We need a diesel generator for the hire fleet: 200 kVA at power factor 0.8, 230/400 V, 50 Hz, in its own weatherproof enclosure. Building sites and events run it as their only supply, outdoors, in rain and in air up to 40 °C. The sets often stand in rows with people walking between them, so aim for 75 dB(A) at 7 m, and don't blow hot air at anyone. Plan on 300 a year.

Our yard slots are 4.0 m long and 1.4 m wide, and the shed door clears 2.3 m. With a full tank it has to stay under 4 tonnes. Drivers unload it with a crane that has a single hook, or with a fork truck from either side; the tines are 200 x 70 mm and spread to 1.6 m between centres. It also gets dragged about on rough ground. One fill should last a 12-hour shift at three-quarter load, and if the tank leaks, the machine itself must hold 110% of the tank's contents. Customers bring their own cables: four single cores of 150 mm² (26 mm thick) and a 70 mm² earth (19 mm thick).

People must be able to read the instruments and hit an emergency stop with everything shut and locked. Filters, batteries and the fuel filler should be reachable from the sides, and the doors should fold back at least 160 degrees so that the gangway stays open. I'd like a works cost of about 26,000 euros. How you build it, and what you make or buy, is up to you.

# The design

**What 200 kVA asks of the engine and the copper**

The current is 200,000 / (1.732 x 400) = 289 A. At power factor 0.8 the output is 160 kW. With about 13 kW of alternator losses and 6 kW for fan and charger, the engine must give 179 kW. I choose a bought six-cylinder, 6.8 litre turbodiesel of 185 kW prime power. Its torque at 1,500 rpm is 185,000 / 157 = 1,178 N m.

Four poles at 1,500 rpm give 50 Hz. Two poles would need 3,000 rpm, which is the wrong way to go for noise.

**One line of machinery in a 1.4 m slot**

Engine and alternator could stand side by side. The engine's feet are 700 wide and the alternator's rings 566. With two 50 mm linings, two skins and the door buffers that comes to 1,433 mm, over the slot before anyone can reach a filter. So they stand in line, with the radiator in front.

The alternator has one bearing, a 6312 at its rear. Three 1.5 mm spring-steel discs tie its shaft to the flywheel, which carries the front. A two-bearing machine would need another end shield, a separate coupling and alignment on the base. The joint follows SAE 3 for the housing and SAE 11.5 for the flywheel. Two openings of 56 x 200 in the adaptor admit a hand to the disc bolts.

**Fuel under the floor, because of the single hook**

A tank at one end would be simple to fill. But 500 litres weigh about 420 kg, and 2 m from the hook they would move the centre of mass by 420 x 2 / 3,375 = 0.25 m between full and empty. Under the machinery, 310 mm from the hook's line, the shift is about 40 mm.

The tank is 2,560 x 1,000 x 220 in 3 mm steel, with five baffles welded through the lid. It stands on 16 mm strips in a tray of 3 mm sheet between two folded 4 mm beams, so the base frame is also the bund. The filler and breather dip 15 mm below the lid and keep 7% free for expansion.

**Lifting, forking and dragging**

Four corner lugs would need a spreader over the roof. I use one eye, which passes through the roof, on an arch that is bolted to the base with eight M16 bolts. The summed mass estimate gives 33 kN. Beside its 60 mm hole the eye has 60 x 20 = 1,200 mm², so 28 MPa. The beam, 100 x 120 x 6 in S355, sees 33,000 x 1,040 / 4 = 8.6 kN m, or about 130 MPa at the slotted section. That is 2.7 times under yield, before any snatch.

Two H-beam runners with raised, plated tips take the dragging. Two fork pockets run right through them, open 240 x 90 and 1,435 mm apart. The skid is hot-dip galvanised, since paint would scrape off.

**Air in at the sides, out through the roof**

An end outlet would blow at people in the gangway. The fan therefore pushes air through the charge-air cooler and radiator into a closed chamber, and it leaves through the roof. The silencer stands in that chamber, in a quilted jacket.

The side grilles have 2 x 296 holes of 29 mm square, or 0.50 m². The outlet has 224 slots of 58 x 40, or 0.52 m². On each side, a splitter behind the grilles bars the straight way into the machine. Noise has to turn round it, and rain runs down it into a tray with scuppers. The doors, most walls and the closed roof panels carry 50 mm of foam.

**The alternator**

Seven wires of 1.5 mm in four parallel paths make 49 mm², so the stator runs at 5.8 A/mm². The air gap is 2 mm. An exciter and six rotating diodes feed the poles, so there are no brushes to service. A magnet in one exciter pole starts the voltage after long storage.

**Controls that work with the doors shut**

The control door has a window in front of the controller. The emergency stop sits on the right centre post in a well, with its head 1 mm behind the front of the well's flange, so that it is less easily knocked in transit. Customers' cables enter through a 260 x 70 port below the breaker, and an aluminium cleat with seats of 26 and 19 takes their pull. Steel round a single core would heat up. A hood covers the bars that stay live while the engine runs, and removing the breaker's cover trips the breaker.

**Processes for 300 sets**

The canopy is 1.5 mm galvanised sheet, laser-cut, folded and powder-coated. At 300 to 900 of each panel a year, press tools would not earn their cost. Three of the four doors are the same piece, turned round or over.

Stator laminations are another matter: 380 mm of 0.5 mm sheet is 760 a set, or 228,000 a year, so they are stamped. Adaptor and end shield are sand-cast iron, because both combine windows, flanges and turned spigots. The coil formers, controller housings and stop well are moulded, with draft. Engine, cooler cores, breaker, mounts, hinges, latches and batteries are bought.

**Order of assembly**

Weld the skid, and the base round its tank; coat them and bolt them together. Shrink the wound stator into its frame, thread in the rotor, and bolt the alternator to the engine. Lower this unit onto four rubber mounts, then add exhaust, cooling pack, guards, cabinet and batteries. Next come arch, sills, bulkhead, walls, silencer, ends and roof, and last the doors. Each set then runs on a load bank.

**Check against the brief**

- Output: to be tested. On paper 179 of 185 kW is used, a reserve of only 3%, which hot or thin air could take. The engine maker's derating at 40 °C must be known before release; if it takes more than the reserve, the set needs a larger engine.
- Air at 40 °C: to be tested. The cores are rated 75 and 32 kW; whether that is enough must first be worked out from the engine's heat to coolant and charge air at 179 kW.
- Hot air: met. Cooling air and exhaust leave upward through the roof.
- Noise of 75 dB(A), and rain: to be tested.
- Size: met. Length 3,540 of 4,000, width 1,264 of 1,400 over the door buffers, height 2,070 of 2,300 at the tail pipe.
- Mass under 4 tonnes: met on estimates. The design figure is 2,950 kg, but the modules add up to about 3,375 kg, 14% more. The first set must be weighed.
- Crane and forks: to be tested. The eye and its beam hold the static load, and the tines have 40 mm of play in width and 20 in height, but the stresses in welds, uprights and the runners' cut webs are still to be worked out, and then a proof lift must confirm them and show how level the set hangs.
- Dragging on rough ground: to be tested.
- Twelve hours: met on an estimated 34 l/h. The standpipe ends 19 mm above the floor, so 2.52 m² x 180 mm = 454 litres are usable, or 13.4 hours.
- Bund of 110%: met by volume. It holds about 750 litres up to the cable port, counting the room inside the tank, against 550. The small bend reliefs in the beams would let it leak. They must be welded shut, which the model doesn't show yet, and each base needs a water test.
- Cables: met. The cleat has a seat for each, but it only takes their pull; to carry current, each lug needs a bolt. So each outgoing bar has an M10 bolt of 35 mm with its nut, of which washers, nut, bar and a 5 mm lug fill 28 mm. A fifth M10 bolt, for the earth, sits in the earth bar.
- Instruments and stop with the doors locked: met, both from the right side only. The clear glass ends 17 mm above the visible display, so a tall reader has to step back or stoop.
- Side access: met for batteries, filler, oil filter and air cleaner. The fuel filters stand behind the left centre post and must be reached sideways, so changing them is to be tested. Missed for coolant, because the radiator cap needs the roof hatch. Nobody should have to climb to top up coolant, so before release the filler must move to a header tank, higher than the radiator and within reach through the left engine door; its volume and place are to be worked out.
- Doors: met for the angle, 178.7 degrees at the worst door against 160; missed for holding them open. Folded back, the two rear doors reach about 560 mm past the end of the canopy. The magnets in the buffers hold a door only in a light breeze. A gust could slam it on someone, so before release each door needs a mechanical catch that locks it open until released by hand, and its hold in wind must be worked out. The model still lacks both these catches and the header tank.
- Works cost: not costed, so the 26,000 euros stay open until a priced parts list is drawn up. Folded sheet, repeated doors and a standard engine serve it. Whether building the alternator beats buying one is still open.

design.py (build123d, millimetres) builds the pieces and their assembly, and ends with product, the parts list, where each made piece names the folder of its shop programs. Its other words: bodies: what moves as one, the first standing still; joins: how the copies of a body hold; joints: a tree, each at 0 in the pose drawn; after: joints that move first; holds_by: the pair that keeps a setting, or hand, or load; stops: copies that meet at the end of a range; couples: gears, screws, belts and cables; followers: pushed along until they touch; cables: drawn only; order: each copy with the way it comes from, and how far; show: about six seconds of the product at work; yearly: how many are made in a year; spec: the ratings, loads, sizes and flows of such a product; drives: what moves each axis; tools: tool points with their payload; harnesses: wires and cables with their ends, holds and runs, cut to length; fills: oil, gas, sand, potting or vacuum in a vessel, not drawn. Part 1 of 11:

FILE: design.py
"""Enclosed diesel generator set, 200 kVA, 230/400 V, 50 Hz, on a bunded tank base and a drag skid.

The set is laid out in a frame of its own: x runs from the alternator end to the radiator end, the right side (-y) has the
control door, and the left side is +y."""
import math
from functools import cache
from typing import NamedTuple

from build123d import *


RIGHT, LEFT = SIDES = (-1, 1)
HAND = {RIGHT: "right", LEFT: "left"}
UP, DOWN, FORE, AFT = (0, 0, 1), (0, 0, -1), (1, 0, 0), (-1, 0, 0)


class Slots(NamedTuple):
    """Half-closed slots of a core; floor and lip are distances from the axis."""
    count: int
    width: float
    floor: float
    lip: float
    mouth: float

    def above(self, r, by):
        """A distance from the axis, moved toward the air gap."""
        return r + by * math.copysign(1, self.lip - self.floor)

    def turns(self):
        return [k * 360 / self.count for k in range(self.count)]


class Key(NamedTuple):
    """A parallel key to DIN 6885 A, with the place and diameter of its seat."""
    u: float
    seat: float
    w: float
    h: float
    length: float
    depth: float

    @property
    def floor(self):
        return self.seat / 2 - self.depth

    @property
    def roof(self):
        return self.floor + self.h + 0.4


class Tubes(NamedTuple):
    """The flat tubes of a cooler's core: their middle and depth along the air stream, their thickness and wall."""
    x: float
    depth: float
    t: float
    wall: float
    pitch: float
    count: int


class Lug(NamedTuple):
    """A crimped cable lug: hole, width and thickness of the palm; the conductor's section; diameter and reach of the barrel."""
    hole: float
    w: float
    t: float
    mm2: float
    d: float
    reach: float


class Gland(NamedTuple):
    """A cable gland to EN 62444: its thread, its hexagon, and its bore as tightened."""
    thread: float
    flats: float
    bore: float

    @property
    def hole(self):
        return self.thread + 0.3


class Plug(NamedTuple):
    """A connector of a board: its middle, and the net of each pin."""
    x: float
    y: float
    nets: list

    def pin(self, net):
        return self.nets.index(net) + 1


class Device(NamedTuple):
    """A unit for the top-hat rail: width, height, depth at shoulder and nose, and terminals in a row."""
    w: float
    h: float
    shoulder: float
    nose: float
    ways: int

    def terminal_x(self, n):
        return (n - 0.5) * self.w / self.ways - self.w / 2


# Stock; the inside radius of a bend is one thickness, and BEND_R at least
T, TANK_T, FRAME_T, HEAVY_T, RUBBER_T = 1.5, 3, 4, 6, 3
BEND_R, DRAFT, CAST_DRAFT, CAST_R, MOULD_R = 3, 1, 1.5, 3, 0.8
BEND = BEND_R + T
# Play of welded fits on faces that are not machined: cut sheet in a slot, tube in a hole, a rolled shell, the lifting eye's plate.
# It exceeds the stock's tolerance. The piece is tacked against one side of its hole, which places it, so the hole is off centre by half the play
SLOT_PLAY, TUBE_PLAY, ROLLED_PLAY, PLATE_PLAY = 1, 1.3, 1.5, 1.6
LINING, NOTCH_R, LINING_GAP = 50, 12, 5  # acoustic foam
POST_LINING_H, UPPER_LINING_H, END_LINING_IN, CENTRE_LINING_IN, EYE_NOTCH, HATCH_NOTCH = 1230, 240, 30, 20, (25, 100), 105

# Canopy
LENGTH, HALF_W = 3500, 600
SILL_Z, SILL_H, WALL_H, SILL_HOLE_D, SILL_HOLE_DX = 500, 100, 1400, 16, 52
SILL_R = 5  # the long fold of the sill takes a rounder punch
ROOF_Z = SILL_Z + WALL_H
INTAKE_W, OPENING_W, OPENING_H, POST_W = 370, 938, 1285, 436
POST_X = INTAKE_W + OPENING_W
OUTLET_X = POST_X + POST_W + OPENING_W
OUTLET_W = LENGTH - OUTLET_X
OPENING_XS = (INTAKE_W, POST_X + POST_W)
REBATE, LIP, FOOT, CORNER_RETURN = 38, 22, 35, 95  # folds of the wall panels
MESH, MESH_PITCH_X, MESH_PITCH_Z, MESH_X, MESH_COLUMNS = 29, 33.5, 32, 27, 8
GRILLES = ((47, 12), (473, 12), (902, 13))  # lower edge above the sill, rows
BAFFLE_X, BAFFLE_DEPTH, BAFFLE_LIP, BAFFLE_Z, BAFFLE_H, BAFFLE_PAD = 302, 145, 97, 20, 1320, 10
SPLITTER_X, SPLITTER_Y, SPLITTER_H, SPLITTER_HOOK, SPLITTER_TAB_XS, SPLITTER_FOOT_XS, SPLITTER_SCREW_X = 400, 290, 1340, 20, (215, 290), (62, 100), 75
PLENUM_X, PLENUM_DROPS, SCUPPER, SCUPPER_YS = 410, (32, 14), (70, 12, 3), (-470, -150, 150, 470)  # the tray under the intakes
FASCIA_CUT_X, FASCIA_CUT_H = 290, 78  # the roof's fascia is cut back over the grilles
END_PANEL_H, END_PANEL_HALF = WALL_H / 2, 570
END_FLANGE, END_FLANGE_HALF, ROOF_FLANGE, ROOF_FLANGE_HALF = 60, 500, 45, 555
HATCH_AT, HATCH_D, HATCH_HOLE, HATCH_CIRCLE, HATCH_GASKET_T = (2545, 150), 260, 190, 224, 6  # over the radiator's cap
SEAM_BEAD_W = 12
VENT, VENT_PITCH, VENT_COUNT = (58, 40), (63, 45), (10, 24)  # air outlet in the roof
BULKHEAD_X, BULKHEAD_FLANGE, BULKHEAD_TOP_FLANGE = 2730, 42, 88
RAIL_X, RAIL_Z, RAIL_L, RAIL_H, RAIL_W = 3015, 1550, 430, 50, 110  # silencer rails
STIFFENER_X, STIFFENER_Z, STIFFENER_L, STIFFENER_W = 3080, 1148, 670, 40
BRACKET_X, BRACKET_Z, BRACKET_W, BRACKET_H, BRACKET_FACE, BRACKET_DEPTH = 1409, 744, 190, 270, 200, 55
OUTLET_FLOOR_L, FLOOR_JOINT, FLOOR_UPSTAND, FLOOR_DROPS, GUTTER_XS, SEALANT_T = 707, 3, 32, (18, 36), (570, 682), 6
RAIL_TIE_DX, RAIL_TIE_W, RAIL_TIE_HALF, ACCESS_NOTCH = 165, 50, 580, 22
RAIN_X, RAIN_OUT_X, RAIN_OUT_Z, RAIN_D, RAIN_WALL, RAIN_R, RAIN_SEAL_H, RAIN_PLAY = 3340, 3488, 390, 25, 2, 50, 16, 0.2  # drain of the outlet chamber, of drawn precision tube

# Doors
DOOR_GAP, DOOR_DEPTH, DOOR_RETURN, DOOR_LINING_INSET = 4, 30, 16, 26
DOOR_W, DOOR_H = OPENING_W - 2 * DOOR_GAP, OPENING_H - 2 * DOOR_GAP
DOOR_Z = SILL_Z + OPENING_H / 2
SEAL_W, SEAL_H = 18, 11  # sponge profile, squeezed to 8
HINGE_OFF, HINGE_DZ, HINGE_H, HINGE_LEAF, HINGE_STRAP, HINGE_STRAP_H, HINGE_T = 12, 432, 112, 42, 84, 55, 7
KNUCKLE_D, HINGE_PIN_D = 22, 8
LATCH_X, LATCH_DROP = DOOR_W - 88, 88
LATCH_W, LATCH_H, LATCH_T, DISH_W, DISH_H, DISH_DEPTH = 150, 115, 3, 116, 86, 24
PADDLE_PIVOT, PADDLE_SWING, LATCH_SLIDE = (46, 8, 0), 45, 20  # the latch goes in hook first and slides home
FINGER_L, FINGER_LEAN, FINGER_TIP_D, FINGER_W = 27, 22, 8, 10  # the paddle's finger draws the bolt back
BOLT_XS, BOLT_T, BOLT_W, BOLT_RAMP, BOLT_LUG, BOLT_TRAVEL = (14, 69), 16, 20, (6, 2), (5, 12), 21
BOLT_GUIDE_END, BOLT_BITE, STRIKER_W, STRIKER_H, STRIKER_T = 50, 10, 30, 50, 3
NUT_PLATE_W, LATCH_FRAME_IN = 20, 2
WINDOW_X, WINDOW_Z, WINDOW_W, WINDOW_H, WINDOW_R = 535, 184, 660, 344, 80
GASKET_W, GASKET_LAP, GASKET_PROUD, PANE_T = 26, 9, 5, 4
BUMPERS, BUMPER_D, BUMPER_H = ((16, 950), (3465, 1140)), 26, 32
STOP_X, STOP_Z, STOP_W, STOP_H, STOP_WELL_W, STOP_WELL_H, STOP_DEPTH, STOP_WALL, STOP_R = 1410, 1324, 170, 120, 136, 96, 32, 3, 8
STOP_HOLE, STOP_HEAD_D, STOP_TRAVEL = 22.5, 60, 5  # 22 mm device to IEC 60947-5-1

# Skid
SKID_L, SKID_H, RUNNER_Y, RUNNER_W, RUNNER_WEB, RUNNER_FLANGE = 3540, 120, 550, 120, 6, 8
NOSE_RISE, NOSE_RUN, NOSE_R = 65, 72, 60
SKID_EARTH_X, SKID_EARTH_Z = 1980, 36  # stud for the earth rod's lead; the seats of the skid's bolts are left bare, and earth the base
POCKET_XS, POCKET_W, POCKET_H, POCKET_WALL = (965, 2400), 250, 100, 5
CROSSBAR_D, CROSSBAR_WALL, CROSSBAR_IN, CROSSBAR_Z = 89, 5, 76, 66
POCKET_HALF, CROSSBAR_HALF, POCKET_PLAY = RUNNER_Y + RUNNER_W / 2, RUNNER_Y - RUNNER_WEB / 2, (3, 1.5)
ZINC_VENT_D, ZINC_VENT_Y = 12, CROSSBAR_HALF - 90

# Base frame and tank
BASE_HALF, BASE_TOP, BASE_L, BASE_FLOOR_L, BASE_KNEE_Z = 530, SILL_Z - T, 3450, 2840, 362
BASE_INNER = BASE_HALF - FRAME_T
BASE_FLANGE, BASE_FOOT_XS = 63, (345, 2780)
GUSSET_XS = (395, 1450, 1670, 2750)
DRAIN_XS, DRAIN_Z, BOSS_D, BOSS_H, PLUG_D = (920, 2330), 172, 44, 12, 20
FLOOR_DRAIN_ATS = ((400, 300), (3100, 300))  # under each end of the bund's floor, reached from the ends of the skid
CABLE_PORT_Z, CABLE_PORT_W, CABLE_PORT_H, CABLE_PORT_R = 393, 260, 70, 20  # the load's cables leave right under the breaker, and pass level under the sill
PORT_TRIM_NOSE, PORT_TRIM_LAP, PORT_TRIM_T, HEM_H = 5, 16, 3, 15
BEARER_W, BEARER_H, BEARER_TOP, NUT_BAR_L, NUT_BAR_W, NUT_BAR_T = 160, 120, 490, 940, 30, 12
TANK_X, TANK_L, TANK_W, TANK_H, ULLAGE = 1870, 2560, 1000, 220, 15
TANK_STRIP_Y, TANK_STRIP_W, TANK_STRIP_T = 470, 20, 16
TANK_Z = SKID_H + TANK_T + TANK_STRIP_T
TANK_TOP = TANK_Z + TANK_H
TANK_BAFFLES, TANK_BAFFLE_PITCH, TANK_BAFFLE_HOLE, TANK_END_IN, TANK_DRAIN_Y = 5, 420, 100, 10, 380
BAFFLE_TABS, BAFFLE_TAB_L, BAFFLE_TAB_PITCH = 5, 100, 180
TANK_HATCH_AT, TANK_HATCH_D, TANK_HATCH_HOLE, TANK_HATCH_CIRCLE, TANK_HATCH_T, TANK_GASKET_H = (2410, -330), 210, 150, 180, 15, 2.4
FILLER_AT, FILLER_D, FILLER_H, FILLER_PITCH, FILLER_THREAD_L = (1930, 430), 76, 220, 2, 24
SENDER_AT, SUCTION_AT, RETURN_AT, BREATHER_AT = (1760, 430), (1250, 430), (1150, 430), (2010, 430)
ARCH_X, ARCH_Z, ARCH_TOP, UPRIGHT_W, UPRIGHT_D = 1560, 375, 1845, 160, 50
ARCH_BEAM_W, ARCH_BEAM_H, EYE_W, EYE_T, EYE_RISE, EYE_HOLE, EYE_R = 100, 120, 180, 20, 120, 60, 60
EYE_TAIL, EYE_SLOT_R = 12, 8
ARCH_BEAM_TOP, ARCH_BEAM_HALF = ARCH_TOP - 10, BASE_INNER - HEAVY_T
BATTERY_L, BATTERY_W, BATTERY_H = 278, 175, 190  # case L3 to EN 50342
PLUS, MINUS = SIDES
POST_DS, POST_H, POST_TAPER, POST_AT, BATTERY_DECK = {PLUS: 19.5, MINUS: 17.9}, 17, 1 / 9, (58, 112), BATTERY_H - 20  # posts to EN 50342
CLAMP_EARS, CLAMP_BOLT_Y, CLAMP_BARREL = 16, 21, (-22, 0, 45)
BOOT_XS, BOOT_W, BOOT_H, BOOT_WALL, BOOT_COLLAR, BOOT_GRIP = (-32.5, 21), 63, 21, 1.5, 40, 0.4
ISOLATOR_AT, ISOLATOR_BRACKET_L, ISOLATOR_BRACKET_LEG, ISOLATOR_BRACKET_ZS = (1830, -450, 900), 245, 62, (-15, 80)
SADDLE_FLOOR, TIE_MOUNT_H = 2.5, 8
TRAY_L, TRAY_W, TRAY_H, TRAY_Z, BATTERY_ROD_DX, BATTERY_ROD_L = 424, 294, 50, 400, 185.5, 200

# Engine, measured from the flywheel housing's face on the crank axis
ENGINE_X, CRANK_Z, FOOT_DROP, FOOT_T = 1280, 830, 280, 15
SAE_BORE, SAE_CIRCLE, SAE_OD = 409.6, 428.6, 451  # SAE J617 housing 3
DISC_D, DISC_CIRCLE, DISC_DEPTH = 352.4, 333.4, 39.6  # SAE J620 flywheel 11.5
BLOCK_X0, BLOCK_X1, BORE_PITCH, ENGINE_FOOT_X, ENGINE_FOOT_Y, HOUSING_PAD_Z = 140, 980, 128, 870, 300, 240
CYLINDER_XS = [(BLOCK_X0 + BLOCK_X1) / 2 + (k - 2.5) * BORE_PITCH for k in range(6)]
BELT_X, BELT_W, BELT_T, CRANK_PULLEY_D, FAN_PULLEY_D, CHARGER_PULLEY_D = 1070, 28, 5, 180, 150, 70
FAN_RISE, FAN_SEAT_X, FAN_D, CHARGER_Y, CHARGER_Z = 220, 1185, 700, -260, 170
TURBO_Y, TURBO_Z, TURBO_INLET_X, TURBO_OUTLET_X = -250, 480, 300, 560
CHARGE_X, CHARGE_Y, CHARGE_Z, CHARGE_D, COOLANT_D, INTAKE_D = 480, 330, 675, 76, 50, 100
THERMOSTAT_AT, PUMP_INLET_AT = (990, 60, 560), (985, 215, -100)
HOSE_WALL, HOSE_LAP, COUPLER_L, CLAMP_W, T_BOLT_CLAMP_W = 5, 40, 100, 12, 19
MOUNT_H, MOUNT_PLATE, MOUNT_EAR = CRANK_Z - FOOT_DROP - BEARER_TOP, 6, 20
MOUNT_DS = (130, 130, 96, 96)  # at rest each of the alternator's bears 475 kg, each of the engine's 250
INTAKE_BEND_X, CLEANER_REACH, CLEANER_D, CLEANER_L, CLEANER_FOOT = 60, 400, 260, 400, 150
CLEANER_SWING = 15  # the air cleaner points past the centre post, so that its element draws out through the left door
CLEANER_BRACKET_XS, CLEANER_BRACKET_YS, DIPSTICK_AT = (-130, 36, 132), (-60, 230), (780, -50)
LIFT_PUMP_AT, SPILL_PORT_AT, SUMP_DRAIN_AT = (720, 295, 175), (540, 240, 135), (550, 155, -340)
HEAT_GUARD_XS, HEAT_GUARD_Y, HEAT_GUARD_ZS, HEAT_GUARD_T, HEAT_GUARD_BOSS_X = (465, 700, 930), -350, (337, 585), 2, 493
HEAT_GUARD_FOOT, HEAT_GUARD_EAVE, HEAT_SLOT_W, HEAT_SLOT_L, HEAT_SLOT_PITCH, HEAT_SLOTS = 40, 50, 10, 85, 100, (21, 2)
MANIFOLD_SHIELD_XS, MANIFOLD_SHIELD_YS, MANIFOLD_SHIELD_ZS, MANIFOLD_SHIELD_BOLT_IN = (185, 340), (-213, -187, -140), (400, 424), 30
SKIRT_Y, BLOCK_Y, HEAD_Y, PAN_Z, DECK_Z, HEAD_Z, SUMP_Z = 165, 125, 115, -90, 350, 460, -370
FUSE_AT, FUSE_SIZE, FUSE_SCREW_X = (265, -BLOCK_Y, 174), (60, 36, 45), -40

# Fuel, drain and overflow lines
FUEL_BORE, DRAIN_BORE, LINE_WALL, NIPPLE_L, NIPPLE_LAP, LINE_CLIP_W = 10, 16, 3.5, 28, 24, 9
FUEL_RUN_Z, HOSE_BRACKET_X, HOSE_BRACKET_W, HOSE_BRACKET_H, P_CLIP_W, P_CLIP_T, P_CLIP_REACH = 774, 1648, 70, 56, 15, 1.5, 19
DRAIN_OUTLET_Z, TANK_DRAIN_Z, UNION_HEX, RADIATOR_DRAIN_AT, SIGHT_GLASS_AT = 385, TANK_Z + TANK_T + PLUG_D / 2, 8, (0, 330, -478), (0, -200, 478)
DRAIN_OUTLETS = ((1830, DRAIN_OUTLET_Z), (2390, DRAIN_OUTLET_Z), (436, TANK_DRAIN_Z))  # oil, coolant, fuel tank
OVERFLOW_X, OVERFLOW_Y, OVERFLOW_DZ, OVERFLOW_CLIP_ZS = 36, 490, 18, (-240, 240)
VALVE_L, VALVE_PLUG_D, VALVE_BORE, VALVE_TURN = 50, 22, 12, 90

# Cooling pack and exhaust
FAN_Z = CRANK_Z + FAN_RISE
RADIATOR_X, RADIATOR_DEPTH, RADIATOR_W, RADIATOR_H, CORE_SIZE, STUB_L = 2560, 140, 1000, 1020, 800, 50
RADIATOR_FOOT_Y, RADIATOR_EAR, BOBBIN_D, BOBBIN_STUD = 450, 10, 50, 20
STEADY_Y, STEADY_Z, STEADY_D, STEADY_STUD, STEADY_L = 465, 400, 40, 12, BULKHEAD_X - T - RADIATOR_X - RADIATOR_DEPTH
COOLER_T, COOLER_BEND_R, HEADER_T, SIDE_PLATE_T, STUB_T, BEAD_H, BEAD_L = 5, 8, 6, 3, 3, 1, 6
WATER_TANK_L, AIR_TANK_Y, AIR_TANK_W, AIR_TANK_H, AIR_TANK_ZS, AIR_STUB_Y = 760, 390, 100, 102, (-396, 504), 434
WATER_TANK_Z = CORE_SIZE / 2 + HEADER_T
WATER_TANK_H = RADIATOR_H / 2 - WATER_TANK_Z
WATER_TUBES, AIR_TUBES = Tubes(x=106, depth=56, t=3, wall=0.4, pitch=14, count=53), Tubes(x=48, depth=48, t=8, wall=0.6, pitch=20, count=39)
FIN_T, FIN_PITCH = 1, 70
CHANNEL_EDGE_Y, CHANNEL_NOTCH_Z, SPANNER_WINDOW, SPANNER_WINDOW_Z = 384, 405, (80, 70, 12), -455
LUG_L, LUG_W, LUG_T, LUG_HOLE_IN, AIR_LUG_Z = 90, 40, 12, 15, 350
GROMMET_BORE, GROMMET_HOLE, GROMMET_D, GROMMET_LIP, SLEEVE_FLANGE_T = 14, 22, 30, 3, 3.5  # a hot cooler pushes each lug 1.4 into 4 of rubber
GROMMET_H, GROMMET_SLOT = FRAME_T + 2 * GROMMET_LIP, 20
LUG_Y, AIR_TANK_X = WATER_TANK_L / 2 + LUG_L - LUG_HOLE_IN, FRAME_T + GROMMET_LIP + LUG_T + AIR_TANK_W / 2
RADIATOR_NECK_D, RADIATOR_NECK_BORE, RADIATOR_NECK_H, RADIATOR_SEAT, RADIATOR_CAP_GRIP, DRAIN_BOSS_D = 44, 36, 48, (26, 6), 12, 36
RADIATOR_Z = FAN_Z - RADIATOR_H / 2
HEADER_DZ = CRANK_Z + CHARGE_Z - FAN_Z
SHROUD_DEPTH, SHROUD_FOOT, FAN_TIP_GAP, GUARD_DEPTH, GUARD_LAP, GUARD_T, GUARD_SECTOR, BELT_GUARD_T = 90, 35, 12, 95, 35, 4, 45, 2
GUARD_SLOT, GUARD_PITCH, GUARD_HUB_D, BELT_GUARD_DEPTH, BELT_GUARD_YS = 8, 12, 110, 100, (CHARGER_Y - 100, 135)
GUARD_SPOKE, BELT_GUARD_TOP, BELT_GUARD_KNEE_YS, BELT_GUARD_NOSE_ZS, CHARGER_WINDOW_D, FAN_BLADES, FAN_PITCH = 16, 315, (-110, -60), (110, 235), 146, 7, 28
CHARGER_TRAVEL = (-15, 8)  # outward to tension the belt, inward to fit it
GUARD_SIDE_XS, GUARD_SIDE_L, GUARD_SIDE_PITCH, BELT_SLOT_L, BELT_SLOT_PITCH = (28, 40, 52), 170, 186, 76, 11
TURBINE_D, EXHAUST_D, EXHAUST_T, EXHAUST_R, EXHAUST_ANGLE = 89, 127, 2, 190, 45
EXHAUST_FLANGE_D, EXHAUST_FLANGE_T, EXHAUST_CIRCLE, REDUCER_XS = 160, 12, 134, (3, 25, 123)
BELLOWS_WAVES, BELLOWS_PITCH, BELLOWS_WAVE_H = 30, 10, 9  # 1 mm at the engine's mounts is 3.2 of offset, or 0.15 of stroke on an end wave
SILENCER_X, SILENCER_Z, SILENCER_D, SILENCER_L = 3100, 1680, 360, 920
SILENCER_INLET_Y, SILENCER_INLET_X, SILENCER_BAFFLE_YS, SILENCER_TUBE_D, SILENCER_TUBE_DZ = -110, 2820, (-200, 150), EXHAUST_D, 85
EXHAUST_BUTT_GAP, EXHAUST_BAND_W, EXHAUST_BAND_T, JACKET_T = 4, 90, 1, 25
TRANSFER_TUBE_L, RETURN_TUBE_L, RETURN_TUBE_OUT, PERFORATION_D, PERFORATION_ZS = 240, 560, 170, 12, range(30, 150, 30)
SILENCER_FOOT_L, SILENCER_FOOT_W, SILENCER_FOOT_H = 120, 95, 90
SLIDE_BUSH_D, SLIDE_BUSH_L, SLIDE_BUSH_FLANGE, SLIDE_SLOT = 10, FRAME_T + 0.3, (20, 2), (10.5, 28)  # the hot shell grows by 6.5
EXHAUST_GASKET_T, BOLT_SLEEVE = 2, (16, 18)
HANGER_X, HANGER_W, HANGER_BOLT_Y, HANGER_BOLT_Z, HANGER_EDGE = BULKHEAD_X - T - FRAME_T, 60, 16, 1840, 15
TAIL_Y, TAIL_D, TAIL_TOP, CONDENSATE_D, LAGGING = -300, 127, 2070, 5, 12

# Alternator, measured backward from the flywheel housing's face
CORE_U, CORE_L, STATOR_D, STATOR_BORE, AIR_GAP = 300, 380, 500, 320, 2
STATOR_SLOTS = Slots(count=48, width=11, floor=194, lip=162, mouth=3.5)
LINER_T, WEDGE_T, CUFF, VARNISH, END_TURN_L, END_TURN_R = 0.3, 2, 6, 0.1, 95, 212
DUCT_ARC, DUCT_DEPTH, DUCT_COUNT, CORE_PIN_D, CORE_PIN_L = 36, 15, 8, 10, 24  # 18,300 mm2 behind the core and 6,200 in its bore pass 0.45 m3/s
POLE_W, SHOE_W, POLE_ROOT, POLE_NECK, POLE_LINER_T, COIL_BUILD, FORMER_R, FORMER_WALL, FORMER_CELLS = 110, 176, 88, 128, 0.5, 26, 12, 3, 4
POLE_TURNS, V_BLOCK_DXS, V_BLOCK_L, V_BLOCK_WALL, V_BLOCK_APEX = (0, 90, 180, 270), (-95, 95), 50, 4, 10.5
DAMPER_D, DAMPER_R, DAMPER_ANGLES, DAMPER_PLATE_T, DAMPER_PROUD, BAR_PLAY = 9, 150, (-18, -6, 6, 18), 5, 3, 0.2
SUPPORT_D, SUPPORT_Y, SUPPORT_L = 14, 30, 460
SHELL_U, SHELL_L, SHELL_T, REGISTER_D, SPIGOT_L, RING_D, RING_T, RING_CIRCLE, RING_BOLTS, CAST_FLANGE, CAST_WALL = 180, 620, 8, 501, 6, 566, 18, 540, 8, 15, 12
SHELL_R, SHELL_END = STATOR_D / 2 + HEAVY_T, SHELL_U + SHELL_L
RING_SEAT_D, AIR_BAFFLE_SEAT_D, SEAT_PLAY = 509, 499, 0.5  # turned on the rolled shell before it is welded up
AIR_BAFFLE_U, AIR_BAFFLE_BORE, SLING_LUG_WS, SLING_LUG_H, SLING_LUG_R, SLING_HOLE, SADDLE_TAPER = 189, 360, (90, 70), 70, 25, 32, 25
ALT_FOOT_U, ALT_FOOT_Y, ALT_FOOT_L, ALT_FOOT_W, SADDLE_T, SADDLE_DU = CORE_U + CORE_L / 2, 228, 200, 540, 10, 75
DISC_T, DISC_COUNT, HUB_D, HUB_NECK_D, HUB_CONE, HUB_END, HUB_CIRCLE, HUB_BOLTS = 1.5, 3, 150, 124, (5, 20), 80, 118, 8
HUB_U = DISC_COUNT * DISC_T - DISC_DEPTH
SHAFT_END_D, CORE_SEAT_D, COLLAR_D, CENTRE_D, SHRINK, LEAD_IN = 80, 95, 110, 10, 0.08, (3, 0.8)  # shrink fits: interference; lead-in, long and deep
SHAFT_WAIST_DS, COLLAR_LS = (92, 86), (25, 15)
END_KEY, CORE_KEY = Key(u=60, seat=SHAFT_END_D, w=22, h=14, length=160, depth=9), Key(u=ALT_FOOT_U, seat=CORE_SEAT_D, w=25, h=14, length=280, depth=9)
ALT_FAN_D, ALT_FAN_END, ALT_FAN_DISC_U, ALT_FAN_T, ALT_FAN_BLADES, ALT_FAN_BLADE_H, ALT_FAN_EYE = 460, 150, 104, 8, 11, 72, 280
ALT_FAN_RIB_H, ALT_FAN_RIB_R, ALT_FAN_RIM, ALT_FAN_HUB_DRAFT = 14, 12, 5, 2
NECK_R, NECK_U, NECK_COVER_W, NECK_COVER_ARC, SCREEN_U, SCREEN_W, SCREEN_ARC = 200, 53, 62, 74, 124, 66, 130
SCREEN_SLOT, SCREEN_SLOTS, SCREEN_SCREW_IN, SCREEN_LAP, SCREEN_MARGIN = 8, 45, 3, 9, 10
OUTER_CONE_US, INNER_CONE_US, NECK_WALL, HAND_HOLE_W, HAND_HOLE_ARC, WINDOW_BAR_ARC = (85, 89), (95, 99), 10, 56, 60, 8
EXCITER_U, EXCITER_L, EXCITER_D, EXCITER_ROTOR_D, EXCITER_GAP, EXCITER_SEAT_D, EXCITER_TURN_L = 800, 95, 290, 190, 0.8, 75, 26
EXCITER_SLOTS = Slots(count=18, width=9, floor=66, lip=93, mouth=3)
EXCITER_POLES, EXCITER_POLE_W, EXCITER_SHOE_W, EXCITER_YOKE_R, EXCITER_COIL_RS, EXCITER_COIL_BUILD = 8, 44, 60, 128, (103, 120), 14
EXCITER_WRAP_T, EXCITER_END_R = 0.5, 3
MAGNET_L, MAGNET_W, MAGNET_T, MAGNET_R, MAGNET_PLAY = 80, 15, 3, 96, 0.4  # in a groove of the top pole's face
EXCITER_PIN_U, EXCITER_PIN_R = 830, 154  # the outer end of the pin that keeps the exciter's field from turning
RECTIFIER_SPACER, RECTIFIER_T, RECTIFIER_D, RECTIFIER_SEAT_D, TIE_CIRCLE, ROTOR_LEAD_HOLE = 30, 12, 186, 72, 100, 10
RECTIFIER_END = EXCITER_U + EXCITER_L + RECTIFIER_SPACER + RECTIFIER_T
DIODE_PLATE_T, DIODE_PLATE_W, DIODE_PLATE_ARC, DIODE_CIRCLE, DIODE_H, DIODE_STUD_L, VARISTOR_LUG_T = 12, 28, 164, 152, 22, 11, 1
DIODE_ANGLES, FIELD_LUG_ANGLE, FIELD_LEAD_ANGLE, DIODE_SCREW_ANGLE, HALVES = (-45, -15, 15), 45, 68, 72, (0, 180)
BEARING_U, BEARING_BORE, BEARING_D, BEARING_W, BEARING_SPLIT = 995, 60, 130, 31, 82.4  # 6312
CIRCLIP_D, CIRCLIP_T, WAVE_SPRING_H, O_RING_CORD = 57, 2, 5, 3  # DIN 471
SHIELD_WALL_U, SHIELD_END, SHIELD_WINDOWS, SHIELD_WINDOW_RS, SHIELD_WINDOW_ARC = 1005, 1039, 6, ((98, 130), (166, 228)), 44
SHIELD_OUTER_RS, SHIELD_INNER_RS, SHIELD_BOSS_R, SHIELD_EYE_R, SHIELD_RIB, CAST_STOCK = (250, 246), (240, 236), 86, 56, (10, 50), 4
DIODE_WINDOW_U = 915  # the two side windows are one opening each, and reach this far in
INLET_SCREEN_D, INLET_SCREEN_BORE, INLET_SLOT_PITCH, INLET_SLOT_ARCS = 484, 180, 11, ((-22, -9), (-6.5, 6.5), (9, 22))
BOX_U, BOX_L, BOX_W, BOX_TOP, BOX_LIP, LID_LIP, LEAD_HOLE_U, LEAD_HOLE_D, SHELL_HOLE_D = 440, 330, 370, 470, 28, 15, 720, 70, 86
STUD_U, STUD_PITCH, STUD_BOARD_L, STUD_BOARD_W, STUD_BOARD_T, TAPPED_POST_D, TAPPED_POST_H = 570, 60, 312, 60, 15, 20, 25
STUD_BOARD_Z = SHELL_R + TANK_T + TAPPED_POST_H
STUD_YS = [(k - 1.5) * STUD_PITCH for k in range(4)]
GLANDS = {"Cable gland": Gland(32, 40, 18.6), "Loom gland": Gland(25, 32, 16), "Earth gland": Gland(25, 32, 13.6), "Stop gland": Gland(16, 22, 8.3)}
GLAND_THREAD_L, GLAND_NUT_H, GLAND_SLIT, BOX_GLAND_Z = 11, 6, 3, 328
POWER_NETS = ("N", "L1", "L2", "L3")  # the breaker's poles from the left, the studs from the right
REGULATOR_W, REGULATOR_H, REGULATOR_Z, BOARD_T, PILLAR_H, PILLAR_D = 140, 100, 395, 1.6, 13, 7.1
REGULATOR_PLUGS = {"supply": Plug(-61, 25, ["AUX1", "AUX2"]), "field": Plug(61, 25, ["BUS", None, "FIELD"]), "sensing": Plug(-61, -22, ["L3", None, None, "N"])}

# Control cabinet, measured from the middle of its lower front edge
CABINET_X, CABINET_Y, CABINET_Z, CABINET_W = 950, -498, 600, 660
CABINET_H, CABINET_D, CABINET_LIP, COVER_SPLIT = 1000, 200, 26, 540
COVER_SHIELD_Y, COVER_SHIELD_Z = 18, 650  # the breaker's cover runs on behind the door
INSTRUMENT_HALF, INSTRUMENT_ZS, INSTRUMENT_SET, INSTRUMENT_GAP, INSTRUMENT_SEAL = 322, (542, 992), 20, 3, (16, 4.2)
CABINET_HINGE_ZS, CABINET_HINGE_H, CABINET_HINGE_D, CABINET_PIN_D, CABINET_FLAG, INSTRUMENT_SWING = (610, 925), 60, 12, 6, (3, 48), 100
CABINET_HINGE_OFF, CABINET_HINGE_SCREW = 2, (38, 18)
LOCK_AT, LOCK_D, LOCK_SQUARE, LOCK_TURN, CAM_REACH, CAM_W, CAM_T, CAM_NIP = (280, 770), 22, 8, 90, 38, 19, 4, 0.5  # quarter-turn lock
INTERLOCK_X, INTERLOCK_YS, INTERLOCK_SIZE, PLUNGER_D = -223, (14, 74), 30, 8
PLUNGER_PRESSED, PLUNGER_OVERTRAVEL = 3, 3  # how far the cover holds it in, and what travel is left
BRACKET_STRIP, BRACKET_TAB, LOOM_LOOP_Z = 16, 32, 770  # brackets that cables are tied to
CONTROLLER_X, CONTROLLER_Z, CONTROLLER_W, CONTROLLER_H, CONTROLLER_T = -40, 820, 300, 200, 3
CONTROL_BOARD_W, CONTROL_BOARD_H, CONTROL_BOARD_Y, DISPLAY_W, DISPLAY_H, DISPLAY_DX = 240, 150, 18, 130, 80, -45
DISPLAY_T, TAPE_T, KEYPAD_X, KEYPAD_TAIL_X, CUTOUT, INSERT_D, INSERT_L = 7, 1, 88, 123, (CONTROL_BOARD_W + 22, CONTROL_BOARD_H + 10), 5, 8
BOARD_BOSSES = [(i * (CONTROL_BOARD_W / 2 - 7), k * (CONTROL_BOARD_H / 2 - 7)) for i in (-1, 0, 1) for k in SIDES]
CONTROL_PLUG_Y, PLUG_PITCH, PLUG_WINDOW_H, PLUG_WINDOW_PLAY = 62, 5.08, 22, 3
CASE_YS, CASE_WALL, CASE_WELL_D, CASE_WELL_R, CASE_HOLE = (6.3, 34), 2, 9.8, 0.5, 5.2  # rear case of the controller
CONTROL_PLUGS = {"engine": Plug(82, CONTROL_PLUG_Y, ["CHARGE", "FUEL_COIL", "RUN", "CRANK_COIL", None, "TRIP_COIL", "GND", "CONTROL"]),
                 "senders": Plug(33, CONTROL_PLUG_Y, ["OIL", "TEMP", "LEVEL", "GND", "PICKUP", "GND", "GND", "REMOTE", "GND"]),
                 "currents": Plug(-32, CONTROL_PLUG_Y, [f"CT{n}_S{k}" for n in (1, 2, 3) for k in (1, 2)]),
                 "voltages": Plug(-83, CONTROL_PLUG_Y, ["N", None, "L1", None, "L2", None, "L3"])}
CONTROL_TAILS = {"display": Plug(-112, 0, ["+5V", "GND", "+3V3", "LCD_LIGHT", "LCD_RESET", "LCD_DC", "LCD_CS", "LCD_MOSI", "LCD_SCK", "GND"]),
                 "keypad": Plug(112, 0, ["GND", *(f"KEY{n}" for n in range(1, 7)), "GND"])}
LEG_Z, LEG_H, LEG_W, LEG_D, LEG_SCREW_ZS, STAY_TAB = 380, 750, 56, 130, (60, 280, 500), 44
PLATE_Y, PLATE_W, PLATE_FOOT, PLATE_MARGIN, PLATE_WINDOW, BRIDGE_MARGIN, BRIDGE_FOOT, BRIDGE_TOP = 180, 540, 30, 40, (220, 80, 10), 12, 35, 127
BREAKER_X, BREAKER_Z, BREAKER_W, BREAKER_H, BREAKER_D, BREAKER_BACK, POLE_PITCH = 80, 360, 185, 255, 110, 114, 45
BREAKER_NOSE, BARRIER_T, BARRIER_L = (100, 90), 2, 100  # with barriers between the outgoing bars
POLE_XS = [BREAKER_X + (k - 1.5) * POLE_PITCH for k in range(4)]
BAR_W, BAR_T, BAR_L, BAR_END, BAR_Y, TERMINAL_DZ = 30, 10, 125, 15, 79, 112  # bar ends to DIN 43673
BAR_HOLES, LOAD_CABLE_Y = (BAR_L - 4 * BAR_END, BAR_L - 2 * BAR_END), BAR_Y - BAR_T
BAR_SUPPORT_DZ, BAR_SUPPORT_L, BAR_SUPPORT_H, CT_DZ, CT_D, CT_H = 28, 196, 20, 24, 62, 32
HOOD_XS, HOOD_YS, HOOD_ZS, HOOD_FOOT, HOOD_SCREW_Z = (-110, 198), (2, 22, 95), (445, 491, 648, 725), (24, 76), 535  # over the incoming bars
HOOD_LOOM_NOTCH, HOOD_LINK_NOTCH = (110, 578, 625), (-96, -56, 60)
CLEAT_LS, CLEAT_W, CLEAT_T, CLEAT_BOLT_DX, CLEAT_SCREW_DX = (350, 300), 30, 20, 136, 163
CLEAT_SEATS = [((k - 2.5) * POLE_PITCH, 26 if k else 19) for k in range(5)]  # for H07RN-F: the earth of 70 mm2, and four cores of 150
TOGGLE_SWING, CABINET_GLAND_PITCH, CABINET_GLAND_Z, DIN_RAIL_X, DIN_RAIL_Z, DIN_RAIL_L, DIN_RAIL_H = 30, 50, 690, 30, 850, 450, 7.5
EARTH_BAR_X, EARTH_BAR_Z, EARTH_BAR_L, EARTH_HOLES, EARTH_GLAND_AT = -150, 170, 200, (60, 30, 0, -30, -60), (-50, 158)
DUCT_L, DUCT_SIZE, DUCT_DZ, DUCT_WALL, DUCT_SLOT, DUCT_PITCH, ENTRY_Y, STOP_GLAND_Y = 460, (40, 60), 85, 1.5, 8, 12.4, 18, 112
MCB, RELAY, STRIP = Device(17.6, 90, 44, 68, 1), Device(17.6, 90, 44, 60, 2), Device(148.8, 56, 30, 40, 24)
RAIL_DEVICES = {"Sensing breaker-1": (-160, MCB._replace(w=3 * MCB.w, ways=3)), "Miniature breaker-1": (-110, MCB), "Crank breaker-1": (-92, MCB),
                "Control relay-1": (-55, RELAY), "Control relay-2": (-20, RELAY), "Terminal strip-1": (105, STRIP)}

# Where the modules stand
SITE = Location((0, 0, 0), (0, 0, 90))
MIDDLE = LENGTH / 2
RUNNERS = {s: Location((MIDDLE, s * RUNNER_Y, 0)) for s in SIDES}
BEARER_XS = (ENGINE_X - ALT_FOOT_U, ENGINE_X + ENGINE_FOOT_X, BULKHEAD_X - BEARER_W / 2)
ENGINE = Location((ENGINE_X, 0, CRANK_Z))
ALTERNATOR = Location((ENGINE_X, 0, CRANK_Z), (0, 0, 180))
INTAKE_BEND = ENGINE * Location((INTAKE_BEND_X, TURBO_Y, TURBO_Z))
CLEANER = INTAKE_BEND * Rotation(0, 0, CLEANER_SWING) * Location((0, CLEANER_REACH, 0))
RADIATOR = Location((RADIATOR_X, 0, FAN_Z))
GUARDS = [RADIATOR * Location((-SHROUD_DEPTH + GUARD_LAP - GUARD_DEPTH, 0, 0), (turn, 0, 0)) for turn in (0, 180)]
BELT_GUARD = ENGINE * Location((BLOCK_X1 + 40, 0, 0))
EXHAUST = ENGINE * Location((TURBO_OUTLET_X + EXHAUST_GASKET_T, TURBO_Y, TURBO_Z))
HANGER = Location((HANGER_X, SILENCER_INLET_Y, SILENCER_Z))
SILENCER = Location((SILENCER_X, 0, SILENCER_Z))
TANK = Location((TANK_X, 0, TANK_Z))
TANK_HATCH = Location((*TANK_HATCH_AT, TANK_TOP))
TANK_COVER = TANK_HATCH * Location((0, 0, TANK_HATCH_T + TANK_GASKET_H))
OUTLET_FLOOR = Location((BULKHEAD_X, 0, BASE_TOP))
RAIL_TIE = Location((RAIL_X - RAIL_TIE_DX, 0, RAIL_Z))
ISOLATOR_SEAT = Location(ISOLATOR_AT, (0, 0, 180))
TRAY = Location((BEARER_XS[1] - BEARER_W / 2 - TRAY_L / 2, TRAY_W / 2 - BASE_INNER, TRAY_Z))
CABINET = Location((CABINET_X, CABINET_Y, CABINET_Z))
CLEAT = CABINET * Location((BREAKER_X, LOAD_CABLE_Y, T))
INSTRUMENT = CABINET * Location((0, T - INSTRUMENT_SET, 0))
CABINET_HINGES = [CABINET * Location((-CABINET_W / 2 - CABINET_HINGE_OFF, -INSTRUMENT_SET, z)) for z in CABINET_HINGE_ZS]
LOCK = CABINET * Location((LOCK_AT[0], -INSTRUMENT_SET, LOCK_AT[1]))
INTERLOCK = CABINET * Location((INTERLOCK_X, 0, T + INTERLOCK_SIZE / 2))
FUSE = ENGINE * Plane(FUSE_AT, FORE, (0, -1, 0)).location
CONTROLLER = INSTRUMENT * Location((CONTROLLER_X, -T, CONTROLLER_Z))
BREAKER = CABINET * Location((BREAKER_X, BREAKER_BACK, BREAKER_Z))
TOGGLE = BREAKER * Location((0, 20 - BREAKER_D, 0))
DIN_RAIL = CABINET * Location((DIN_RAIL_X, PLATE_Y, DIN_RAIL_Z))
DUCTS = [DIN_RAIL * Location((0, 0, i * DUCT_DZ)) for i in SIDES] + [
    DIN_RAIL * Location((-(DUCT_L + DUCT_SIZE[0]) / 2 - 3, 0, DUCT_DZ + (DUCT_SIZE[0] - DUCT_L) / 2), (0, -90, 0))]
STOP = Location((STOP_X, -HALF_W, STOP_Z))
STOP_SEAT = STOP * Location((0, STOP_DEPTH, 0))
ENDS = [Location((0, 0, SILL_Z)), Location((LENGTH, 0, SILL_Z), (0, 0, 180))]
END_PANELS = [end * Location((0, 0, z)) for end in ENDS for z in (0, END_PANEL_H)]
END_PANEL_COPIES = ("Access panel-1", "End panel-1", "Access panel-2", "End panel-2")


def wall(x, side=RIGHT):
    """The lower outer corner of a wall piece."""
    return Location((x, side * HALF_W, SILL_Z))


def inside(x, z, side=RIGHT):
    """A place on the inner face of a side wall, y pointing inward."""
    return Location((x, side * (HALF_W - T), z), (0, 0, 0 if side == RIGHT else 180))


# Doors, from the middle of the gap at the hinges: x toward the latch
DOOR_NAMES = ("control door", "right engine door", "left alternator door", "left engine door")
DOORS = [Location((INTAKE_W + DOOR_GAP / 2, -HALF_W, DOOR_Z)), Location((OUTLET_X - DOOR_GAP / 2, -HALF_W, DOOR_Z), (0, 180, 0)),
         Location((INTAKE_W + DOOR_GAP / 2, HALF_W, DOOR_Z), (180, 0, 0)), Location((OUTLET_X - DOOR_GAP / 2, HALF_W, DOOR_Z), (0, 0, 180))]
DOOR_COPIES = ("Control door-1", "Service door-1", "Service door-2", "Service door-3")
HINGES = [door * Location((0, -HINGE_OFF, z)) for door in DOORS for z in (-HINGE_DZ, HINGE_DZ)]
LATCHES = [door * Location((LATCH_X, 0, 0 if k else -LATCH_DROP)) for k, door in enumerate(DOORS)]

# Fasteners
PITCH = {3: 0.5, 4: 0.7, 5: 0.8, 6: 1, 8: 1.25, 10: 1.5, 12: 1.75, 16: 2}
CLEAR = {3: 3.4, 4: 4.5, 5: 6, 6: 7.5, 8: 9, 10: 11, 12: 13, 16: 18}
HEXAGON = {6: (10, 4, 5.2), 8: (13, 5.3, 6.8), 10: (16, 6.4, 8.4), 12: (18, 7.5, 10.8), 16: (24, 10, 14.8)}  # across flats, head, nut
ROUND_HEAD = {3: (5.6, 2.4), 4: (8, 3.1), 5: (9.5, 2.75), 6: (10.5, 3.3)}  # across, high
WASHER = {6: (6.4, 12, 1.6), 10: (10.5, 30, 2.5), 12: (13, 37, 3)}  # bore, outside, thickness
CONICAL = {6: 12, 10: 22, 12: 27}
FLANGE_HEAD, WELD_NUT, NYLON_COLLAR = (14.2, 1.1, 6.6), (14, 6.5), (15, 11.4)  # DIN 6921 M6: flange and height; DIN 929 M8; ISO 7040 M10
LUGS = {"Field lug": Lug(6.4, 11, 2, 10, 6.5, 17), "Stator lead lug": Lug(13, 28, 4, 95, 17.5, 44), "Power lug M12": Lug(13, 30, 5, 150, 21.5, 54),
        "Power lug M10": Lug(10.5, 30, 5, 150, 21.5, 54), "Battery lug": Lug(10.5, 24, 4, 70, 15, 42), "Charge lug M6": Lug(6.4, 11, 2, 10, 6.5, 22),
        "Charge lug M10": Lug(10.5, 20, 1.5, 10, 6.5, 27), "Ring terminal M6": Lug(6.4, 11, 1, 6, 5.6, 18), "Ring terminal M10": Lug(10.5, 20, 1, 6, 5.6, 24),
        "Sensing terminal M10": Lug(10.5, 20, 1, 1.5, 4, 22), "Sensing terminal M12": Lug(13, 24, 1, 1.5, 4, 25)}
FIELD_LUG = LUGS["Field lug"]
CLINCH = {5: (6.4, 8.7, 2), 6: (8.7, 11, 4)}  # shank, body, height
FLANGED = "serrated hexagon flange screw DIN 6921"  # its teeth lock it, and earth each panel through the paint
SEALED, SPRUNG = "hexagon screw with captive sealing washer", "hexagon bolt with captive conical spring washer DIN 6900-5"
SLEEVED = "heat-resisting hexagon bolt 1.4980 with stretch sleeve"  # its long grip keeps it tight at 550 C
SPACED = "hexagon bolt with captive flanged spacer sleeve 14 x 10"  # it is tightened on its sleeve, not on the grommet round that
SCREWS = {"Canopy screw": (FLANGED, 6, 12), "Unit screw": (FLANGED, 6, 16), "Clamp bolt M6": (FLANGED, 6, 25), "End screw": (SEALED, 6, 12),
          "Hinge screw": ("ISO7380", 6, 16), "Panel screw": ("ISO7380", 5, 12), "Board screw": ("ISO7045", 4, 8), "Case screw": ("ISO7045", 4, 10), "Bolt M6": ("ISO4017", 6, 16),
          "Rectifier bolt M6": ("ISO4017", 6, 150), "Bolt M8": ("ISO4017", 8, 16), "Bolt M10": ("ISO4017", 10, 25), "Flange bolt M10": ("ISO4017", 10, 30),
          "Steady bolt M8": ("ISO4017", 8, 12), "Terminal stud M12": ("ISO4017", 12, 60), "Bolt M16": ("ISO4017", 16, 35),
          "Earth bolt M10": (SPRUNG, 10, 16), "Terminal bolt M10": (SPRUNG, 10, 25), "Bar bolt M10": (SPRUNG, 10, 35),
          "Exhaust bolt M10": (SLEEVED, 10, 45), "Cleat bolt M8": ("ISO4017", 8, 55), "Cooler bolt M8": (SPACED, 8, 25)}

class Row(NamedTuple):
    """Like screws that go in the same way."""
    screw: str
    points: list  # under the heads
    out: Vector  # the way the heads face
    grip: float  # from the head to the nut, or to the start of the tapped hole
    nut: str  # the piece that it screws into, if that is a nut
    host: str  # the copy that carries the clinch nuts
    washer: str  # the piece that lies under the heads, and under loose nuts
    host_t: float  # the thickness of the host

    def places(self, field):
        """Where its screws, nuts or washers stand."""
        tips = [facing(p - self.out * self.grip, self.out * (1 if field == "washer" else -1)) for p in self.points if self.nut]
        return {"screw": [facing(p, self.out) for p in self.points], "nut": tips, "washer": [facing(p, -self.out) for p in self.points] + tips}[field]


def captive(kind, d):
    """Diameter and thickness of a screw's own washer or sleeve."""
    return (CONICAL[d], WASHER[d][2]) if kind == SPRUNG else {SEALED: (SEAL_WASHER_D, SEAL_WASHER_T), SLEEVED: BOLT_SLEEVE,
                                                               SPACED: (GROMMET_D, SLEEVE_FLANGE_T)}.get(kind, (0, 0))


def row(screw, points, out, grip, nut=False, host="", at=Location(), washers=False):
    kind, d, _ = SCREWS[screw]
    lift = WASHER[d][2] if washers else captive(kind, d)[1]
    return Row(screw, [spot(at, Vector(p) + Vector(out) * lift) for p in points], way(at, out), grip + lift * (2 if nut and washers else 1),
               f"Clinch nut M{d}" if host else f"Nut M{d}" if nut else "", host, f"Washer M{d}" if washers else "", T if host else 0)


def spot(place, point=(0, 0, 0)):
    return (place * Location(Vector(point))).position


def way(place, direction):
    return spot(place, direction) - place.position


def polar(x, r, angle):
    """A point at an angle round the x axis, from +y toward +z."""
    return (x, r * math.cos(math.radians(angle)), r * math.sin(math.radians(angle)))


def bolt_circle(x, d, count):
    """Points round the x axis, astride the centre lines."""
    return [polar(x, d / 2, (k + 0.5) * 360 / count) for k in range(count)]


def corners(half, y, x=0, z=0):
    return [(x + i * half[0], y, z + k * half[1]) for i in SIDES for k in SIDES]


def wall_row(side, places, host, proud=0):
    """Screws through a side wall into clinch nuts in the sheet behind it."""
    return row("Canopy screw", [(x, side * (HALF_W + proud), z) for x, z in places], (0, side, 0), 2 * T, host=host)


# Where the screws stand. A pair named SCREWS or BOLTS is half the length and half the height of a pattern of four
SKID_BOLT_XS, SKID_BOLT_Y, ARCH_BOLTS, ARCH_BOLT_Z = (440, 1390, 1560, 1730, 2700), 576, (40, 24), 438
FOOT_SCREW_XS = {"intake foot": (70, 180), "post foot": (1400, 1690), "outlet foot": (2800, 3100, 3400)}
BAFFLE_SCREW_X, BAFFLE_SCREW_ZS, BRACKET_SCREWS, STIFFENER_SCREW_DX, RAIL_SCREW_DX = 315, (550, 1172, 1794), (82, 119), 125, 190
REAR_FASCIA_XS, REAR_FASCIA_Z, CENTRE_FASCIA_PITCH, GRILLE_SCREW_X, CORNER_SCREW_AT = (18, 275), 1836, 130, 3205, (3440, 1858)
LEAF_SCREW_DZ, STRAP_SCREW_X, STRAP_SCREW_DX, LATCH_SCREWS, STOP_SCREW_IN = 40, 47, 17, (66, 49), 8
SEAM_SCREW_DROP, FRONT_ROOF_SCREW_IN, BULKHEAD_SCREW_IN, FLOOR_SCREW_IN, FLOOR_SCREW_Y, RAIL_TIE_SCREW_YS = 25, 22, 29, 10, 300, (510, 565)
UNIT_SCREW_DX, UNIT_SCREW_Z, UNIT_PLATE_T, SILENCER_BOLT_DX, SILENCER_BOLT_Y = 35, 60, 6, 35, 525
GUARD_SCREW_Y, SHROUD_SCREW_Y, SHROUD_SCREW_ZS, FAN_CIRCLE, FAN_WEB = 130, 420, (-380, 0, 380), 64, 4
BELT_GUARD_ATS, HEAT_GUARD_BOLT_XS, HEAT_GUARD_BOLT_Z = ((105, 210), (-88, 184), (105, 110), (-100, 110)), (500, 700, 900), 311
PAD_BOLT_XS, PAD_BOLT_Y, CLEANER_BOLT_XS, CLEANER_BOLT_YS, HOSE_BOLT_DX, HOSE_BOLT_DZ = (75, 115), 40, (-50, -5), (-130, 60), 20, 35
INLET_SCREEN_CIRCLE, CAP_CIRCLE, STUD_BOARD_BOLT_Y, LID_SCREW_DX, LID_SCREW_IN, PILLAR_IN = 400, 152, 142, 130, 17, 6
LEG_BOLT_OUT, LEG_BOLT_ZS, LEG_SCREW_Y, COVER_SCREWS, PLATE_SCREW_DZ, BRIDGE_SCREWS = 34, (412, 466), 65, (315, 190), 420, (125, 80)
BREAKER_SCREWS, BREAKER_FOOT_T, BAR_SUPPORT_SCREW_IN, EARTH_SCREW_IN, DUCT_SCREW_IN, RAIL_SCREW_X = (POLE_PITCH, 75), 6, 9, 12, 60, 200
INTERLOCK_SCREW_AT, BEZEL_SCREW_IN = (9, 12), 10
SEAM_YS, END_SCREW_X, FOOT_SCREW_Y = (-400, 0, 400), 47, HALF_W - 19
END_SCREW_Y, END_SCREW_DZ, SEAL_WASHER_D, SEAL_WASHER_T = 530, 245, 25, 2
FASCIA_SCREW_Z, TOP_SCREW_Z, HINGE_SCREW_X = 1799, 1880, 27
BULKHEAD_SCREW_X = OUTLET_X - DOOR_GAP / 2 + HINGE_SCREW_X
CENTRE_FASCIA_XS = [POST_X + POST_W / 2 + (k - 1.5) * CENTRE_FASCIA_PITCH for k in range(4)]
HATCH_SCREWS = [(HATCH_AT[0] + y, HATCH_AT[1] + z) for _, y, z in bolt_circle(0, HATCH_CIRCLE, 3)]
HATCH_Z = ROOF_Z + T + CLINCH[6][2]  # its clinch nuts stand on the roof, and stop the hatch when the gasket has given a third
MOUNTS = [(x, s * y, BEARER_TOP) for x, y in zip(BEARER_XS, (ALT_FOOT_Y, ENGINE_FOOT_Y)) for s in SIDES]
BOBBINS = [(RADIATOR_X + RADIATOR_DEPTH / 2, s * RADIATOR_FOOT_Y, BEARER_TOP) for s in SIDES]
STEADIES = [RADIATOR * Plane((RADIATOR_DEPTH, s * STEADY_Y, STEADY_Z), UP, FORE).location for s in SIDES]
FUEL_CLIP_Z = FUEL_RUN_Z - FUEL_BORE / 2 - LINE_WALL - P_CLIP_T
P_CLIPS = ([Location((HOSE_BRACKET_X, y + P_CLIP_REACH, FUEL_CLIP_Z)) for _, y, _ in (LIFT_PUMP_AT, SPILL_PORT_AT)]
           + [RADIATOR * Plane((0, OVERFLOW_Y - P_CLIP_REACH, z), DOWN, AFT).location for z in OVERFLOW_CLIP_ZS])
PILLARS = [(BOX_U + BOX_L - TANK_T, i * (REGULATOR_W / 2 - PILLAR_IN), REGULATOR_Z + k * (REGULATOR_H / 2 - PILLAR_IN)) for i in SIDES for k in SIDES]
BATTERIES = [TRAY * Location((i * BATTERY_W / 2, 0, FRAME_T)) for i in SIDES]  # both face one way, so that no two posts are nearer than a case's width
POSTS = {(k + 1, s): battery * Location((POST_AT[0], s * POST_AT[1], BATTERY_DECK)) for k, battery in enumerate(BATTERIES) for s in POST_DS}
PANEL_LOOM_Z, PANEL_TIE_XS = 680, (-140, -85, -25)
